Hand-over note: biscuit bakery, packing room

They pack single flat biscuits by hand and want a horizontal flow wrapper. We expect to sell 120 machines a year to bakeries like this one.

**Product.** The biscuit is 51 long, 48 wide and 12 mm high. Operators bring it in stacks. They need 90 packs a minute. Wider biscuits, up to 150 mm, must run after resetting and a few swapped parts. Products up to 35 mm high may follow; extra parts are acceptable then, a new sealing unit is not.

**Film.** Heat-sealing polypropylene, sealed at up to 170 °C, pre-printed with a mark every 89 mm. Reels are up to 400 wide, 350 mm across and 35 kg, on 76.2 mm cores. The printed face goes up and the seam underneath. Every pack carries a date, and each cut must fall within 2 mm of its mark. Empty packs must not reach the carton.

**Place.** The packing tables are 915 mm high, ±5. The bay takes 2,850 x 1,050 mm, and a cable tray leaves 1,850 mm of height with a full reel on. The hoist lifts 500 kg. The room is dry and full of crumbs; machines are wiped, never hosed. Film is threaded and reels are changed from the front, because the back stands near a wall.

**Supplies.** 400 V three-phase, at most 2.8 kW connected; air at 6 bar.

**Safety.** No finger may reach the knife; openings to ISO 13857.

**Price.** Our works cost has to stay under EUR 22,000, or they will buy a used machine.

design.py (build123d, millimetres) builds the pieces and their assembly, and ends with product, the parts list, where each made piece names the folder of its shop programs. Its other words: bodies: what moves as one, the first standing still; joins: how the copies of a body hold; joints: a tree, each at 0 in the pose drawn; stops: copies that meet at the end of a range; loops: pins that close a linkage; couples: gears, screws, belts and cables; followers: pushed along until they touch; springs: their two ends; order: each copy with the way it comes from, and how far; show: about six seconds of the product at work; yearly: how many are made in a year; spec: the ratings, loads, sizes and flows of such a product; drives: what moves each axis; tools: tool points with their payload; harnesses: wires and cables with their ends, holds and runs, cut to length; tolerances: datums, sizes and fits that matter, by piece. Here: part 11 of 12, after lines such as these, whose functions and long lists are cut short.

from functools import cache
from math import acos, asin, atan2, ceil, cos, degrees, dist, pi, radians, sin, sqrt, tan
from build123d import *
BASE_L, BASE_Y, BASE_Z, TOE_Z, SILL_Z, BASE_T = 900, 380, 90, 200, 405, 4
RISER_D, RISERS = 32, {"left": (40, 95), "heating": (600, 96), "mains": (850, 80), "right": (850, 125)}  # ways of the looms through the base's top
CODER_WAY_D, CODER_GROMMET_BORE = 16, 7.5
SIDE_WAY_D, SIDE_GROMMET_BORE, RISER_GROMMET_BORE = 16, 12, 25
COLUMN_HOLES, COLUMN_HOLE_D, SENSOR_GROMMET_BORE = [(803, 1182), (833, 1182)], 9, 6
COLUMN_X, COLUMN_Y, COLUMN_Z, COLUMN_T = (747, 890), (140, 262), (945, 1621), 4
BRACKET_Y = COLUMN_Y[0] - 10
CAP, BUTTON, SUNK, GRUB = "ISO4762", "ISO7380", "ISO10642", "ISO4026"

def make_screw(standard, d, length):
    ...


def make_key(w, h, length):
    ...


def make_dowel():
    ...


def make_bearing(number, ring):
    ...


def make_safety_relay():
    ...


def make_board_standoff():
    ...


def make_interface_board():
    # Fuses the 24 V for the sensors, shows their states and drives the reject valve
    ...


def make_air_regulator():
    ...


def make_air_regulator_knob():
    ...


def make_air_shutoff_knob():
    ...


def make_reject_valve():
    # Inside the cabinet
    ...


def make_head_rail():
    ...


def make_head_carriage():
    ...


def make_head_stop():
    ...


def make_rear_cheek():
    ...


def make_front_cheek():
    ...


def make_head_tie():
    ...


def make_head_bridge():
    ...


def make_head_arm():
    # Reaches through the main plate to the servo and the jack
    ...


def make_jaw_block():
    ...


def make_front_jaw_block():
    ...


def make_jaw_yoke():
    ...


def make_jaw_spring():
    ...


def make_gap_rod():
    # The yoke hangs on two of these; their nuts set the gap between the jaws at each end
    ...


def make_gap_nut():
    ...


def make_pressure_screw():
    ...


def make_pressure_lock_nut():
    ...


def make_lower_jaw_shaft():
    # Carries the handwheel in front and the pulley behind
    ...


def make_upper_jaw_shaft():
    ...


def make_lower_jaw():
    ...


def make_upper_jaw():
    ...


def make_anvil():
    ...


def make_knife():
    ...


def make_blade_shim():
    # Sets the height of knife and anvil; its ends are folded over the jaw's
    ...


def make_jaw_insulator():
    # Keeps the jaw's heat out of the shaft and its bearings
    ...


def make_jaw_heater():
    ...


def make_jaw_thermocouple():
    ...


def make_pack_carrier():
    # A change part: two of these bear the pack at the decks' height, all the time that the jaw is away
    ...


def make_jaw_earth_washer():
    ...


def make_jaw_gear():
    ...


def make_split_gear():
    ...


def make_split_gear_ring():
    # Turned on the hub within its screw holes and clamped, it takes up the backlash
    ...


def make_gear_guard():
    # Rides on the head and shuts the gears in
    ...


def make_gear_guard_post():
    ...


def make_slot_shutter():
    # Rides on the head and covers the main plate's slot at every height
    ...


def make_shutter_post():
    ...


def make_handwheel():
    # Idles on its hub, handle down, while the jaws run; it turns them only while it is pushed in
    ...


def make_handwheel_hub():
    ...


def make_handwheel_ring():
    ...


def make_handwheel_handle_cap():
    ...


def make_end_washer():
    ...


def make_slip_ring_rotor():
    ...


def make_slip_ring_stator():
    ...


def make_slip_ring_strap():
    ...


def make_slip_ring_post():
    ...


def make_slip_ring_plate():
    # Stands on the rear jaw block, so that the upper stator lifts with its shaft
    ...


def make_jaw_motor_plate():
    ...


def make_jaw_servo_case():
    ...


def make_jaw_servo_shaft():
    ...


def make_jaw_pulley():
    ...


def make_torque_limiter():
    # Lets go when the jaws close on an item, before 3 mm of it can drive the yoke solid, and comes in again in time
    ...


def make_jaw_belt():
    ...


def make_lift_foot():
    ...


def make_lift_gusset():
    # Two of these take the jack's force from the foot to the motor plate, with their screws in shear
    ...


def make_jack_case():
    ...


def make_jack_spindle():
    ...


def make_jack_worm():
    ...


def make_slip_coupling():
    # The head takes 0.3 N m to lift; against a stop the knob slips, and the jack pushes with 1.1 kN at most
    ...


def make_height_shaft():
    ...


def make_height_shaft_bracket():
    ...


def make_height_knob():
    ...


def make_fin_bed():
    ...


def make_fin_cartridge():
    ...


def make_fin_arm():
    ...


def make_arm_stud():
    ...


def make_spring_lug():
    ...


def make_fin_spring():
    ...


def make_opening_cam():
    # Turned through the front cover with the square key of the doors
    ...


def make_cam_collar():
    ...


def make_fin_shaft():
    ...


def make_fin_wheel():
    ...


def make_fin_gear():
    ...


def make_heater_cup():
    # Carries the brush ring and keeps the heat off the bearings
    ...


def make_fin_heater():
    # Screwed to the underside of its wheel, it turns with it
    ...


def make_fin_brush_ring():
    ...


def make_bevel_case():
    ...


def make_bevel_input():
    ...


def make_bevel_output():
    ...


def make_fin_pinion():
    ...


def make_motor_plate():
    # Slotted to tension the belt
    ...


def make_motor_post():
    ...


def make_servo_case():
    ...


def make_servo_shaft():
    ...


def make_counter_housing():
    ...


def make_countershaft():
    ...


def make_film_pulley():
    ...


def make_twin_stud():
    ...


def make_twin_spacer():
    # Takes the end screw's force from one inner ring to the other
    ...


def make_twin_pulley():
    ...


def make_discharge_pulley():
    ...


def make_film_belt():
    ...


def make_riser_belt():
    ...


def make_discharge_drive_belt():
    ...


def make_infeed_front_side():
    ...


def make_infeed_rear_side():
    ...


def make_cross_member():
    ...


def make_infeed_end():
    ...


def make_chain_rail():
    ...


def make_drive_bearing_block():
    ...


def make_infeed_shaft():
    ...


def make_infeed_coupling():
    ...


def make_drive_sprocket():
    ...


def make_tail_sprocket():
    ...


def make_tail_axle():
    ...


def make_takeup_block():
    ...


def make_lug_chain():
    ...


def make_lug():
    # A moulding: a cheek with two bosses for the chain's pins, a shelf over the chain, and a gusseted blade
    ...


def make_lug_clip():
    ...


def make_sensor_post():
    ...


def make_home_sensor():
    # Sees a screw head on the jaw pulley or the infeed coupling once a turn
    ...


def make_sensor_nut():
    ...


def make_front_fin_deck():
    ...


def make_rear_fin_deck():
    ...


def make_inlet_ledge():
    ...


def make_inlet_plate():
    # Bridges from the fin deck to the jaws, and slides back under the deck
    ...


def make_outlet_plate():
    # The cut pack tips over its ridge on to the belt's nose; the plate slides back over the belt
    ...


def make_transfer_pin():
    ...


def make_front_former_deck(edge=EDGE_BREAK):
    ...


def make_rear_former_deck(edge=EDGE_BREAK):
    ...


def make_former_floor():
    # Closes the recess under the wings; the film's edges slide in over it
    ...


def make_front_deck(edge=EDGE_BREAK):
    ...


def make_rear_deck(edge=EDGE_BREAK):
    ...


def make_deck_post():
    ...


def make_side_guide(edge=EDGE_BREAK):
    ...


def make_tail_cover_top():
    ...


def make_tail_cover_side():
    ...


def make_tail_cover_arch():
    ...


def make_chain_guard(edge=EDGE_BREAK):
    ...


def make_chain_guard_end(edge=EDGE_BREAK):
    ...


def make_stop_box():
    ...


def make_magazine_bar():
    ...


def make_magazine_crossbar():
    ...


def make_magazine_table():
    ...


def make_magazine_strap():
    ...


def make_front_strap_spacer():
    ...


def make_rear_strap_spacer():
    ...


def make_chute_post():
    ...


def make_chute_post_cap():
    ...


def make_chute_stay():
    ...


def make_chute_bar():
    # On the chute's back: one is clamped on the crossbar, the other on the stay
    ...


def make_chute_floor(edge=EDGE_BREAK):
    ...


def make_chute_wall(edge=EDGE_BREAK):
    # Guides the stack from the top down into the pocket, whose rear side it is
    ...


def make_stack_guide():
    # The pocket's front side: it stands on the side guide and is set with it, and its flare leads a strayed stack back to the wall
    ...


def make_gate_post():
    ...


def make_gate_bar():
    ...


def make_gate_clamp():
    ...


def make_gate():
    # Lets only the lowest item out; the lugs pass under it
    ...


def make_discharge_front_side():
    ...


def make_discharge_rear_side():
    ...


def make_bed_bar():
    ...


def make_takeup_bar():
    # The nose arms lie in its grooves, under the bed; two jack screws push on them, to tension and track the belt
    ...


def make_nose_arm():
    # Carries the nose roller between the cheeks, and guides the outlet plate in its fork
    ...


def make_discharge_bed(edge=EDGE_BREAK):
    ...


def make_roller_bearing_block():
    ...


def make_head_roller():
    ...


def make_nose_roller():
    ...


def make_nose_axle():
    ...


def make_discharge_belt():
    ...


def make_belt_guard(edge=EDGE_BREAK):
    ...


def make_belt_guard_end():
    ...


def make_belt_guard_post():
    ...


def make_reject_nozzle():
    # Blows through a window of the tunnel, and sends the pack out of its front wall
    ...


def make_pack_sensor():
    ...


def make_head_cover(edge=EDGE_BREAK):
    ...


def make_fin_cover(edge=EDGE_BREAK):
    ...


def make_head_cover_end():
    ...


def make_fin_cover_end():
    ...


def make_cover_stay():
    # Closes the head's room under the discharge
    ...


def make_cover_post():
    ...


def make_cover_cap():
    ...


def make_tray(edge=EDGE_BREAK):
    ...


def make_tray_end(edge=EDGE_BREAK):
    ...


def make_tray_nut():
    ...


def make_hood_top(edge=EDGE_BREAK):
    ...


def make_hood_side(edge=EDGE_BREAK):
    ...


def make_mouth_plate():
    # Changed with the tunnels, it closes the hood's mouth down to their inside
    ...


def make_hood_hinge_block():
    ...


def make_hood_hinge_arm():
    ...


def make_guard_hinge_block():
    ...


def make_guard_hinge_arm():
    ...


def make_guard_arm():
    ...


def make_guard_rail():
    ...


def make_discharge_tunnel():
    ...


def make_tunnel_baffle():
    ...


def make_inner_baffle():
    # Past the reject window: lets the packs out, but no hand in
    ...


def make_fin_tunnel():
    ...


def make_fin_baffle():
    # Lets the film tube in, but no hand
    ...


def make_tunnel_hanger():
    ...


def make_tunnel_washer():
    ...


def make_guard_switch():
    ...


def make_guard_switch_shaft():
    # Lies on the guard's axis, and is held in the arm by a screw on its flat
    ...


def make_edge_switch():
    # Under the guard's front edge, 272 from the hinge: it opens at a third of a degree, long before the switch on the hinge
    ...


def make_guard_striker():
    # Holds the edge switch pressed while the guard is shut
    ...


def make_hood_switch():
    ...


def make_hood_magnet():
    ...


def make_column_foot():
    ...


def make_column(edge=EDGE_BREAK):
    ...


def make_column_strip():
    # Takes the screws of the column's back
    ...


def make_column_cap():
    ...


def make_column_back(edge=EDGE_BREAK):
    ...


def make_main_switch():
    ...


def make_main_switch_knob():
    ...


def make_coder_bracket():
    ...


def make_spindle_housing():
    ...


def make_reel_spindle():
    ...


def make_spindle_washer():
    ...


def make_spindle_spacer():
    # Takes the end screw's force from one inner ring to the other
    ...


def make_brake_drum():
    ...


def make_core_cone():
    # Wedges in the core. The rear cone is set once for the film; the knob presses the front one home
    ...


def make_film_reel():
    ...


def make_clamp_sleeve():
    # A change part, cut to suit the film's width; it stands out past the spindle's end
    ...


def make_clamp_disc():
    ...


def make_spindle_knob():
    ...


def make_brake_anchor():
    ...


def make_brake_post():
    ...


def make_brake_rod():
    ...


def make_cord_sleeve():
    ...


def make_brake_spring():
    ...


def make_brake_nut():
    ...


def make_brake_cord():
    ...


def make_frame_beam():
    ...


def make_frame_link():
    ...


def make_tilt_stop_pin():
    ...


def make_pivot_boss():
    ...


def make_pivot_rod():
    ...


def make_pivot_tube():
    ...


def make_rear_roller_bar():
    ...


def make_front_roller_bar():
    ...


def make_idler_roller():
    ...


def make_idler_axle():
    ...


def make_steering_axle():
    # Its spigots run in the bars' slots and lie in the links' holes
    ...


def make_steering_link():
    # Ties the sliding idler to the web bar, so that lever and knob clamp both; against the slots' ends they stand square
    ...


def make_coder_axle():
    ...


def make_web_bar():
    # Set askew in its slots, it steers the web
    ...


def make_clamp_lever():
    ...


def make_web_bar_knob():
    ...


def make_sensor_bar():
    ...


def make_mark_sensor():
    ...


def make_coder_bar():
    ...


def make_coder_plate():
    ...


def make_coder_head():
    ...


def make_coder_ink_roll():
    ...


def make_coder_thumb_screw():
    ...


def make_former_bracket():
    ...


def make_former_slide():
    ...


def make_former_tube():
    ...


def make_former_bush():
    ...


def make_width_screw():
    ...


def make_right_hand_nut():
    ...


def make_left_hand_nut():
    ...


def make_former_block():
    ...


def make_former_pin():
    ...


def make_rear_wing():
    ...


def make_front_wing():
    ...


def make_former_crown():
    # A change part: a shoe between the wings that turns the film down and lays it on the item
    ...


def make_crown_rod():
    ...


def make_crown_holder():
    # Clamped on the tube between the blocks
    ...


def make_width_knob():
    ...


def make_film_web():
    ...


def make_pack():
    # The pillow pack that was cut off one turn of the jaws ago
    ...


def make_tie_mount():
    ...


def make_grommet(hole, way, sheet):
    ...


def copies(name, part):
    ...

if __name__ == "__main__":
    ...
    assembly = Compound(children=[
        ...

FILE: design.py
        *copies("Safety relay", make_safety_relay()),  # Safety relay
        *copies("Board standoff", make_board_standoff()),  # Board standoff
        *copies("Interface board", make_interface_board()),  # Interface board
        *copies("Air regulator", make_air_regulator()),  # Air regulator
        *copies("Air regulator knob", make_air_regulator_knob()),  # Air regulator knob
        *copies("Air shutoff knob", make_air_shutoff_knob()),  # Air shutoff knob
        *copies("Reject valve", make_reject_valve()),  # Reject valve
        *copies("Head rail", make_head_rail()),  # Head rail
        *copies("Head carriage", make_head_carriage()),  # Head carriage
        *copies("Head stop", make_head_stop()),  # Head stop
        *copies("Rear cheek", make_rear_cheek()),  # Rear cheek
        *copies("Front cheek", make_front_cheek()),  # Front cheek
        *copies("Head tie", make_head_tie()),  # Head tie
        *copies("Head bridge", make_head_bridge()),  # Head bridge
        *copies("Head arm", make_head_arm()),  # Head arm
        *copies("Dowel", make_dowel()),  # Dowel
        *copies("Jaw block", make_jaw_block()),  # Jaw block
        *copies("Front jaw block", make_front_jaw_block()),  # Front jaw block
        *copies("Jaw yoke", make_jaw_yoke()),  # Jaw yoke
        *copies("Jaw spring", make_jaw_spring()),  # Jaw spring
        *copies("Gap rod", make_gap_rod()),  # Gap rod
        *copies("Gap nut", make_gap_nut()),  # Gap nut
        *copies("Pressure screw", make_pressure_screw()),  # Pressure screw
        *copies("Pressure lock nut", make_pressure_lock_nut()),  # Pressure lock nut
        *copies("Lower jaw shaft", make_lower_jaw_shaft()),  # Lower jaw shaft
        *copies("Upper jaw shaft", make_upper_jaw_shaft()),  # Upper jaw shaft
        *copies("Lower jaw", make_lower_jaw()),  # Lower jaw
        *copies("Upper jaw", make_upper_jaw()),  # Upper jaw
        *copies("Anvil", make_anvil()),  # Anvil
        *copies("Knife", make_knife()),  # Knife
        *copies("Blade shim", make_blade_shim()),  # Blade shim
        *copies("Jaw insulator", make_jaw_insulator()),  # Jaw insulator
        *copies("Jaw heater", make_jaw_heater()),  # Jaw heater
        *copies("Jaw thermocouple", make_jaw_thermocouple()),  # Jaw thermocouple
        *copies("Pack carrier", make_pack_carrier()),  # Pack carrier
        *copies("Jaw earth washer", make_jaw_earth_washer()),  # Jaw earth washer
        *copies("Jaw gear", make_jaw_gear()),  # Jaw gear
        *copies("Split gear", make_split_gear()),  # Split gear
        *copies("Split gear ring", make_split_gear_ring()),  # Split gear ring
        *copies("Gear guard", make_gear_guard()),  # Gear guard
        *copies("Gear guard post", make_gear_guard_post()),  # Gear guard post
        *copies("Slot shutter", make_slot_shutter()),  # Slot shutter
        *copies("Shutter post", make_shutter_post()),  # Shutter post
        *copies("Handwheel", make_handwheel()),  # Handwheel
        *copies("Handwheel hub", make_handwheel_hub()),  # Handwheel hub
        *copies("Handwheel ring", make_handwheel_ring()),  # Handwheel ring
        *copies("Handwheel handle cap", make_handwheel_handle_cap()),  # Handwheel handle cap
        *copies("End washer", make_end_washer()),  # End washer
        *copies("Slip ring rotor", make_slip_ring_rotor()),  # Slip ring rotor
        *copies("Slip ring stator", make_slip_ring_stator()),  # Slip ring stator
        *copies("Slip ring strap", make_slip_ring_strap()),  # Slip ring strap
        *copies("Slip ring post", make_slip_ring_post()),  # Slip ring post
        *copies("Slip ring plate", make_slip_ring_plate()),  # Slip ring plate
        *copies("Jaw motor plate", make_jaw_motor_plate()),  # Jaw motor plate
        *copies("Jaw servo case", make_jaw_servo_case()),  # Jaw servo case
        *copies("Jaw servo shaft", make_jaw_servo_shaft()),  # Jaw servo shaft
        *copies("Jaw pulley", make_jaw_pulley()),  # Jaw pulley
        *copies("Torque limiter", make_torque_limiter()),  # Torque limiter
        *copies("Jaw belt", make_jaw_belt()),  # Jaw belt
        *copies("Lift foot", make_lift_foot()),  # Lift foot
        *copies("Lift gusset", make_lift_gusset()),  # Lift gusset
        *copies("Jack case", make_jack_case()),  # Jack case
        *copies("Jack spindle", make_jack_spindle()),  # Jack spindle
        *copies("Jack worm", make_jack_worm()),  # Jack worm
        *copies("Slip coupling", make_slip_coupling()),  # Slip coupling
        *copies("Height shaft", make_height_shaft()),  # Height shaft
        *copies("Height shaft bracket", make_height_shaft_bracket()),  # Height shaft bracket
        *copies("Height knob", make_height_knob()),  # Height knob
        *copies("Fin bed", make_fin_bed()),  # Fin bed
        *copies("Fin cartridge", make_fin_cartridge()),  # Fin cartridge
        *copies("Fin arm", make_fin_arm()),  # Fin arm
        *copies("Arm stud", make_arm_stud()),  # Arm stud
        *copies("Spring lug", make_spring_lug()),  # Spring lug
        *copies("Fin spring", make_fin_spring()),  # Fin spring
        *copies("Opening cam", make_opening_cam()),  # Opening cam
        *copies("Cam collar", make_cam_collar()),  # Cam collar
        *copies("Fin shaft", make_fin_shaft()),  # Fin shaft
        *copies("Fin wheel", make_fin_wheel()),  # Fin wheel
        *copies("Fin gear", make_fin_gear()),  # Fin gear
        *copies("Heater cup", make_heater_cup()),  # Heater cup
        *copies("Fin heater", make_fin_heater()),  # Fin heater
        *copies("Fin brush ring", make_fin_brush_ring()),  # Fin brush ring
        *copies("Bevel case", make_bevel_case()),  # Bevel case
        *copies("Bevel input", make_bevel_input()),  # Bevel input
        *copies("Bevel output", make_bevel_output()),  # Bevel output
        *copies("Fin pinion", make_fin_pinion()),  # Fin pinion
        *copies("Motor plate", make_motor_plate()),  # Motor plate
        *copies("Motor post", make_motor_post()),  # Motor post
        *copies("Servo case", make_servo_case()),  # Servo case
        *copies("Servo shaft", make_servo_shaft()),  # Servo shaft
        *copies("Counter housing", make_counter_housing()),  # Counter housing
        *copies("Countershaft", make_countershaft()),  # Countershaft
        *copies("Film pulley", make_film_pulley()),  # Film pulley
        *copies("Twin stud", make_twin_stud()),  # Twin stud
        *copies("Twin spacer", make_twin_spacer()),  # Twin spacer
        *copies("Twin pulley", make_twin_pulley()),  # Twin pulley
        *copies("Discharge pulley", make_discharge_pulley()),  # Discharge pulley
        *copies("Film belt", make_film_belt()),  # Film belt
        *copies("Riser belt", make_riser_belt()),  # Riser belt
        *copies("Discharge drive belt", make_discharge_drive_belt()),  # Discharge drive belt
        *copies("Infeed front side", make_infeed_front_side()),  # Infeed front side
        *copies("Infeed rear side", make_infeed_rear_side()),  # Infeed rear side
        *copies("Cross member", make_cross_member()),  # Cross member
        *copies("Infeed end", make_infeed_end()),  # Infeed end
        *copies("Chain rail", make_chain_rail()),  # Chain rail
        *copies("Drive bearing block", make_drive_bearing_block()),  # Drive bearing block
        *copies("Infeed shaft", make_infeed_shaft()),  # Infeed shaft
        *copies("Infeed coupling", make_infeed_coupling()),  # Infeed coupling
        *copies("Drive sprocket", make_drive_sprocket()),  # Drive sprocket
        *copies("Tail sprocket", make_tail_sprocket()),  # Tail sprocket
        *copies("Tail axle", make_tail_axle()),  # Tail axle
        *copies("Takeup block", make_takeup_block()),  # Takeup block
        *copies("Lug chain", make_lug_chain()),  # Lug chain
        *copies("Lug", make_lug()),  # Lug
        *copies("Lug clip", make_lug_clip()),  # Lug clip
        *copies("Sensor post", make_sensor_post()),  # Sensor post
        *copies("Home sensor", make_home_sensor()),  # Home sensor
        *copies("Sensor nut", make_sensor_nut()),  # Sensor nut
        *copies("Front fin deck", make_front_fin_deck()),  # Front fin deck
        *copies("Rear fin deck", make_rear_fin_deck()),  # Rear fin deck
        *copies("Inlet ledge", make_inlet_ledge()),  # Inlet ledge
        *copies("Inlet plate", make_inlet_plate()),  # Inlet plate
        *copies("Outlet plate", make_outlet_plate()),  # Outlet plate
        *copies("Transfer pin", make_transfer_pin()),  # Transfer pin
        *copies("Front former deck", make_front_former_deck()),  # Front former deck
        *copies("Rear former deck", make_rear_former_deck()),  # Rear former deck
        *copies("Former floor", make_former_floor()),  # Former floor
        *copies("Front deck", make_front_deck()),  # Front deck
        *copies("Rear deck", make_rear_deck()),  # Rear deck
        *copies("Deck post", make_deck_post()),  # Deck post
        *copies("Side guide", make_side_guide()),  # Side guide
        *copies("Tail cover top", make_tail_cover_top()),  # Tail cover top
        *copies("Tail cover side", make_tail_cover_side()),  # Tail cover side
        *copies("Tail cover arch", make_tail_cover_arch()),  # Tail cover arch
        *copies("Chain guard", make_chain_guard()),  # Chain guard
        *copies("Chain guard end", make_chain_guard_end()),  # Chain guard end
        *copies("Stop box", make_stop_box()),  # Stop box
        *copies("Magazine bar", make_magazine_bar()),  # Magazine bar
        *copies("Magazine crossbar", make_magazine_crossbar()),  # Magazine crossbar
        *copies("Magazine table", make_magazine_table()),  # Magazine table
        *copies("Magazine strap", make_magazine_strap()),  # Magazine strap
        *copies("Front strap spacer", make_front_strap_spacer()),  # Front strap spacer
        *copies("Rear strap spacer", make_rear_strap_spacer()),  # Rear strap spacer
        *copies("Chute post", make_chute_post()),  # Chute post
        *copies("Chute post cap", make_chute_post_cap()),  # Chute post cap
        *copies("Chute stay", make_chute_stay()),  # Chute stay
        *copies("Chute bar", make_chute_bar()),  # Chute bar
        *copies("Chute floor", make_chute_floor()),  # Chute floor
        *copies("Chute wall", make_chute_wall()),  # Chute wall
        *copies("Stack guide", make_stack_guide()),  # Stack guide
        *copies("Gate post", make_gate_post()),  # Gate post
        *copies("Gate bar", make_gate_bar()),  # Gate bar
        *copies("Gate clamp", make_gate_clamp()),  # Gate clamp
        *copies("Gate", make_gate()),  # Gate
        *copies("Discharge front side", make_discharge_front_side()),  # Discharge front side
        *copies("Discharge rear side", make_discharge_rear_side()),  # Discharge rear side
        *copies("Bed bar", make_bed_bar()),  # Bed bar
        *copies("Takeup bar", make_takeup_bar()),  # Takeup bar
        *copies("Nose arm", make_nose_arm()),  # Nose arm
        *copies("Discharge bed", make_discharge_bed()),  # Discharge bed
        *copies("Roller bearing block", make_roller_bearing_block()),  # Roller bearing block
        *copies("Head roller", make_head_roller()),  # Head roller
        *copies("Nose roller", make_nose_roller()),  # Nose roller
        *copies("Nose axle", make_nose_axle()),  # Nose axle
        *copies("Discharge belt", make_discharge_belt()),  # Discharge belt
        *copies("Belt guard", make_belt_guard()),  # Belt guard
        *copies("Belt guard end", make_belt_guard_end()),  # Belt guard end
        *copies("Belt guard post", make_belt_guard_post()),  # Belt guard post
        *copies("Reject nozzle", make_reject_nozzle()),  # Reject nozzle
        *copies("Pack sensor", make_pack_sensor()),  # Pack sensor
        *copies("Head cover", make_head_cover()),  # Head cover
        *copies("Fin cover", make_fin_cover()),  # Fin cover
        *copies("Head cover end", make_head_cover_end()),  # Head cover end
        *copies("Fin cover end", make_fin_cover_end()),  # Fin cover end
        *copies("Cover stay", make_cover_stay()),  # Cover stay
        *copies("Cover post", make_cover_post()),  # Cover post
        *copies("Cover cap", make_cover_cap()),  # Cover cap
        *copies("Tray", make_tray()),  # Tray
        *copies("Tray end", make_tray_end()),  # Tray end
        *copies("Tray nut", make_tray_nut()),  # Tray nut
        *copies("Hood top", make_hood_top()),  # Hood top
        *copies("Hood side", make_hood_side()),  # Hood side
        *copies("Mouth plate", make_mouth_plate()),  # Mouth plate
        *copies("Hood hinge block", make_hood_hinge_block()),  # Hood hinge block
        *copies("Hood hinge arm", make_hood_hinge_arm()),  # Hood hinge arm
        *copies("Guard hinge block", make_guard_hinge_block()),  # Guard hinge block
        *copies("Guard hinge arm", make_guard_hinge_arm()),  # Guard hinge arm
        *copies("Guard arm", make_guard_arm()),  # Guard arm
        *copies("Guard rail", make_guard_rail()),  # Guard rail
        *copies("Discharge tunnel", make_discharge_tunnel()),  # Discharge tunnel
        *copies("Tunnel baffle", make_tunnel_baffle()),  # Tunnel baffle
        *copies("Inner baffle", make_inner_baffle()),  # Inner baffle
        *copies("Fin tunnel", make_fin_tunnel()),  # Fin tunnel
        *copies("Fin baffle", make_fin_baffle()),  # Fin baffle
        *copies("Tunnel hanger", make_tunnel_hanger()),  # Tunnel hanger
        *copies("Tunnel washer", make_tunnel_washer()),  # Tunnel washer
        *copies("Guard switch", make_guard_switch()),  # Guard switch
        *copies("Guard switch shaft", make_guard_switch_shaft()),  # Guard switch shaft
        *copies("Edge switch", make_edge_switch()),  # Edge switch
        *copies("Guard striker", make_guard_striker()),  # Guard striker
        *copies("Hood switch", make_hood_switch()),  # Hood switch
        *copies("Hood magnet", make_hood_magnet()),  # Hood magnet
        *copies("Column foot", make_column_foot()),  # Column foot
        *copies("Column", make_column()),  # Column
        *copies("Column strip", make_column_strip()),  # Column strip
        *copies("Column cap", make_column_cap()),  # Column cap
        *copies("Column back", make_column_back()),  # Column back
        *copies("Main switch", make_main_switch()),  # Main switch
        *copies("Main switch knob", make_main_switch_knob()),  # Main switch knob
        *copies("Coder bracket", make_coder_bracket()),  # Coder bracket
        *copies("Spindle housing", make_spindle_housing()),  # Spindle housing
        *copies("Reel spindle", make_reel_spindle()),  # Reel spindle
        *copies("Spindle washer", make_spindle_washer()),  # Spindle washer
        *copies("Spindle spacer", make_spindle_spacer()),  # Spindle spacer
        *copies("Brake drum", make_brake_drum()),  # Brake drum
        *copies("Core cone", make_core_cone()),  # Core cone
        *copies("Film reel", make_film_reel()),  # Film reel
        *copies("Clamp sleeve", make_clamp_sleeve()),  # Clamp sleeve
        *copies("Clamp disc", make_clamp_disc()),  # Clamp disc
        *copies("Spindle knob", make_spindle_knob()),  # Spindle knob
        *copies("Brake anchor", make_brake_anchor()),  # Brake anchor
        *copies("Brake post", make_brake_post()),  # Brake post
        *copies("Brake rod", make_brake_rod()),  # Brake rod
        *copies("Cord sleeve", make_cord_sleeve()),  # Cord sleeve
        *copies("Brake spring", make_brake_spring()),  # Brake spring
        *copies("Brake nut", make_brake_nut()),  # Brake nut
        *copies("Brake cord", make_brake_cord()),  # Brake cord
        *copies("Frame beam", make_frame_beam()),  # Frame beam
        *copies("Frame link", make_frame_link()),  # Frame link
        *copies("Tilt stop pin", make_tilt_stop_pin()),  # Tilt stop pin
        *copies("Pivot boss", make_pivot_boss()),  # Pivot boss
        *copies("Pivot rod", make_pivot_rod()),  # Pivot rod
        *copies("Pivot tube", make_pivot_tube()),  # Pivot tube
        *copies("Rear roller bar", make_rear_roller_bar()),  # Rear roller bar
        *copies("Front roller bar", make_front_roller_bar()),  # Front roller bar
        *copies("Idler roller", make_idler_roller()),  # Idler roller
        *copies("Idler axle", make_idler_axle()),  # Idler axle
        *copies("Steering axle", make_steering_axle()),  # Steering axle
        *copies("Steering link", make_steering_link()),  # Steering link
        *copies("Coder axle", make_coder_axle()),  # Coder axle
        *copies("Web bar", make_web_bar()),  # Web bar
        *copies("Clamp lever", make_clamp_lever()),  # Clamp lever
        *copies("Web bar knob", make_web_bar_knob()),  # Web bar knob
        *copies("Sensor bar", make_sensor_bar()),  # Sensor bar
        *copies("Mark sensor", make_mark_sensor()),  # Mark sensor
        *copies("Coder bar", make_coder_bar()),  # Coder bar
        *copies("Coder plate", make_coder_plate()),  # Coder plate
        *copies("Coder head", make_coder_head()),  # Coder head
        *copies("Coder ink roll", make_coder_ink_roll()),  # Coder ink roll
        *copies("Coder thumb screw", make_coder_thumb_screw()),  # Coder thumb screw
        *copies("Former bracket", make_former_bracket()),  # Former bracket
        *copies("Former slide", make_former_slide()),  # Former slide
        *copies("Former tube", make_former_tube()),  # Former tube
        *copies("Former bush", make_former_bush()),  # Former bush
        *copies("Width screw", make_width_screw()),  # Width screw
        *copies("Right hand nut", make_right_hand_nut()),  # Right hand nut
        *copies("Left hand nut", make_left_hand_nut()),  # Left hand nut
        *copies("Former block", make_former_block()),  # Former block
        *copies("Former pin", make_former_pin()),  # Former pin
        *copies("Rear wing", make_rear_wing()),  # Rear wing
        *copies("Front wing", make_front_wing()),  # Front wing
        *copies("Former crown", make_former_crown()),  # Former crown
        *copies("Crown rod", make_crown_rod()),  # Crown rod
        *copies("Crown holder", make_crown_holder()),  # Crown holder
        *copies("Width knob", make_width_knob()),  # Width knob
        *copies("Film web", make_film_web()),  # Film web
        *copies("Pack", make_pack()),  # Pack
        *copies("Tie mount", make_tie_mount()),  # Tie mount
        *copies("Grommet", make_grommet(RISER_D, RISER_GROMMET_BORE, BASE_T)),  # Grommet
        *copies("Column grommet", make_grommet(SIDE_WAY_D, SIDE_GROMMET_BORE, COLUMN_T)),  # Column grommet
        *copies("Coder grommet", make_grommet(CODER_WAY_D, CODER_GROMMET_BORE, COLUMN_Y[0] - BRACKET_Y)),  # Coder grommet
        *copies("Sensor grommet", make_grommet(COLUMN_HOLE_D, SENSOR_GROMMET_BORE, COLUMN_T)),  # Sensor grommet
        *copies("Button screw M3x6", make_screw(BUTTON, 3, 6)),  # Button screw M3x6
        *copies("Button screw M4x5", make_screw(BUTTON, 4, 5)),  # Button screw M4x5
        *copies("Button screw M4x8", make_screw(BUTTON, 4, 8)),  # Button screw M4x8
        *copies("Button screw M4x10", make_screw(BUTTON, 4, 10)),  # Button screw M4x10
        *copies("Button screw M5x10", make_screw(BUTTON, 5, 10)),  # Button screw M5x10
        *copies("Button screw M5x20", make_screw(BUTTON, 5, 20)),  # Button screw M5x20
        *copies("Button screw M6x20", make_screw(BUTTON, 6, 20)),  # Button screw M6x20
        *copies("Button screw M6x30", make_screw(BUTTON, 6, 30)),  # Button screw M6x30
        *copies("Button screw M8x25", make_screw(BUTTON, 8, 25)),  # Button screw M8x25
        *copies("Cap screw M4x16", make_screw(CAP, 4, 16)),  # Cap screw M4x16
        *copies("Cap screw M4x20", make_screw(CAP, 4, 20)),  # Cap screw M4x20
        *copies("Cap screw M4x35", make_screw(CAP, 4, 35)),  # Cap screw M4x35
        *copies("Cap screw M5x6", make_screw(CAP, 5, 6)),  # Cap screw M5x6
        *copies("Cap screw M5x16", make_screw(CAP, 5, 16)),  # Cap screw M5x16
        *copies("Cap screw M5x30", make_screw(CAP, 5, 30)),  # Cap screw M5x30
        *copies("Cap screw M5x35", make_screw(CAP, 5, 35)),  # Cap screw M5x35
        *copies("Cap screw M5x50", make_screw(CAP, 5, 50)),  # Cap screw M5x50
        *copies("Cap screw M5x60", make_screw(CAP, 5, 60)),  # Cap screw M5x60
        *copies("Cap screw M6x12", make_screw(CAP, 6, 12)),  # Cap screw M6x12
        *copies("Cap screw M6x16", make_screw(CAP, 6, 16)),  # Cap screw M6x16
        *copies("Cap screw M6x25", make_screw(CAP, 6, 25)),  # Cap screw M6x25
        *copies("Cap screw M6x55", make_screw(CAP, 6, 55)),  # Cap screw M6x55
        *copies("Cap screw M6x90", make_screw(CAP, 6, 90)),  # Cap screw M6x90
        *copies("Cap screw M6x110", make_screw(CAP, 6, 110)),  # Cap screw M6x110
        *copies("Cap screw M8x20", make_screw(CAP, 8, 20)),  # Cap screw M8x20
        *copies("Cap screw M8x25", make_screw(CAP, 8, 25)),  # Cap screw M8x25
        *copies("Countersunk screw M3x20", make_screw(SUNK, 3, 20)),  # Countersunk screw M3x20
        *copies("Countersunk screw M4x12", make_screw(SUNK, 4, 12)),  # Countersunk screw M4x12
        *copies("Countersunk screw M4x20", make_screw(SUNK, 4, 20)),  # Countersunk screw M4x20
        *copies("Countersunk screw M5x10", make_screw(SUNK, 5, 10)),  # Countersunk screw M5x10
        *copies("Countersunk screw M5x16", make_screw(SUNK, 5, 16)),  # Countersunk screw M5x16
        *copies("Countersunk screw M6x20", make_screw(SUNK, 6, 20)),  # Countersunk screw M6x20
        *copies("Countersunk screw M8x25", make_screw(SUNK, 8, 25)),  # Countersunk screw M8x25
        *copies("Set screw M4x6", make_screw(GRUB, 4, 6)),  # Set screw M4x6
        *copies("Set screw M5x6", make_screw(GRUB, 5, 6)),  # Set screw M5x6
        *copies("Bearing 686 inner", make_bearing(686, "inner")),  # Bearing 686 inner
        *copies("Bearing 686 outer", make_bearing(686, "outer")),  # Bearing 686 outer
        *copies("Bearing 6001 inner", make_bearing(6001, "inner")),  # Bearing 6001 inner
        *copies("Bearing 6001 outer", make_bearing(6001, "outer")),  # Bearing 6001 outer
        *copies("Bearing 6002 inner", make_bearing(6002, "inner")),  # Bearing 6002 inner
        *copies("Bearing 6002 outer", make_bearing(6002, "outer")),  # Bearing 6002 outer
        *copies("Bearing 6005 inner", make_bearing(6005, "inner")),  # Bearing 6005 inner
        *copies("Bearing 6005 outer", make_bearing(6005, "outer")),  # Bearing 6005 outer
        *copies("Bearing 6801 inner", make_bearing(6801, "inner")),  # Bearing 6801 inner
        *copies("Bearing 6801 outer", make_bearing(6801, "outer")),  # Bearing 6801 outer
        *copies("Hot bearing 6002 inner", make_bearing(6002, "inner")),  # Hot bearing 6002 inner
        *copies("Hot bearing 6002 outer", make_bearing(6002, "outer")),  # Hot bearing 6002 outer
        *copies("Hot bearing 6005 inner", make_bearing(6005, "inner")),  # Hot bearing 6005 inner
        *copies("Hot bearing 6005 outer", make_bearing(6005, "outer")),  # Hot bearing 6005 outer
        *copies("Key 4x4x10", make_key(4, 4, 10)),  # Key 4x4x10
        *copies("Key 5x5x20", make_key(5, 5, 20)),  # Key 5x5x20
        *copies("Key 6x6x20", make_key(6, 6, 20)),  # Key 6x6x20
        *copies("Key 8x7x28", make_key(8, 7, 28)),  # Key 8x7x28
    ])

product = {
    "name": "Servo horizontal flow wrapper",
    "yearly": 120,
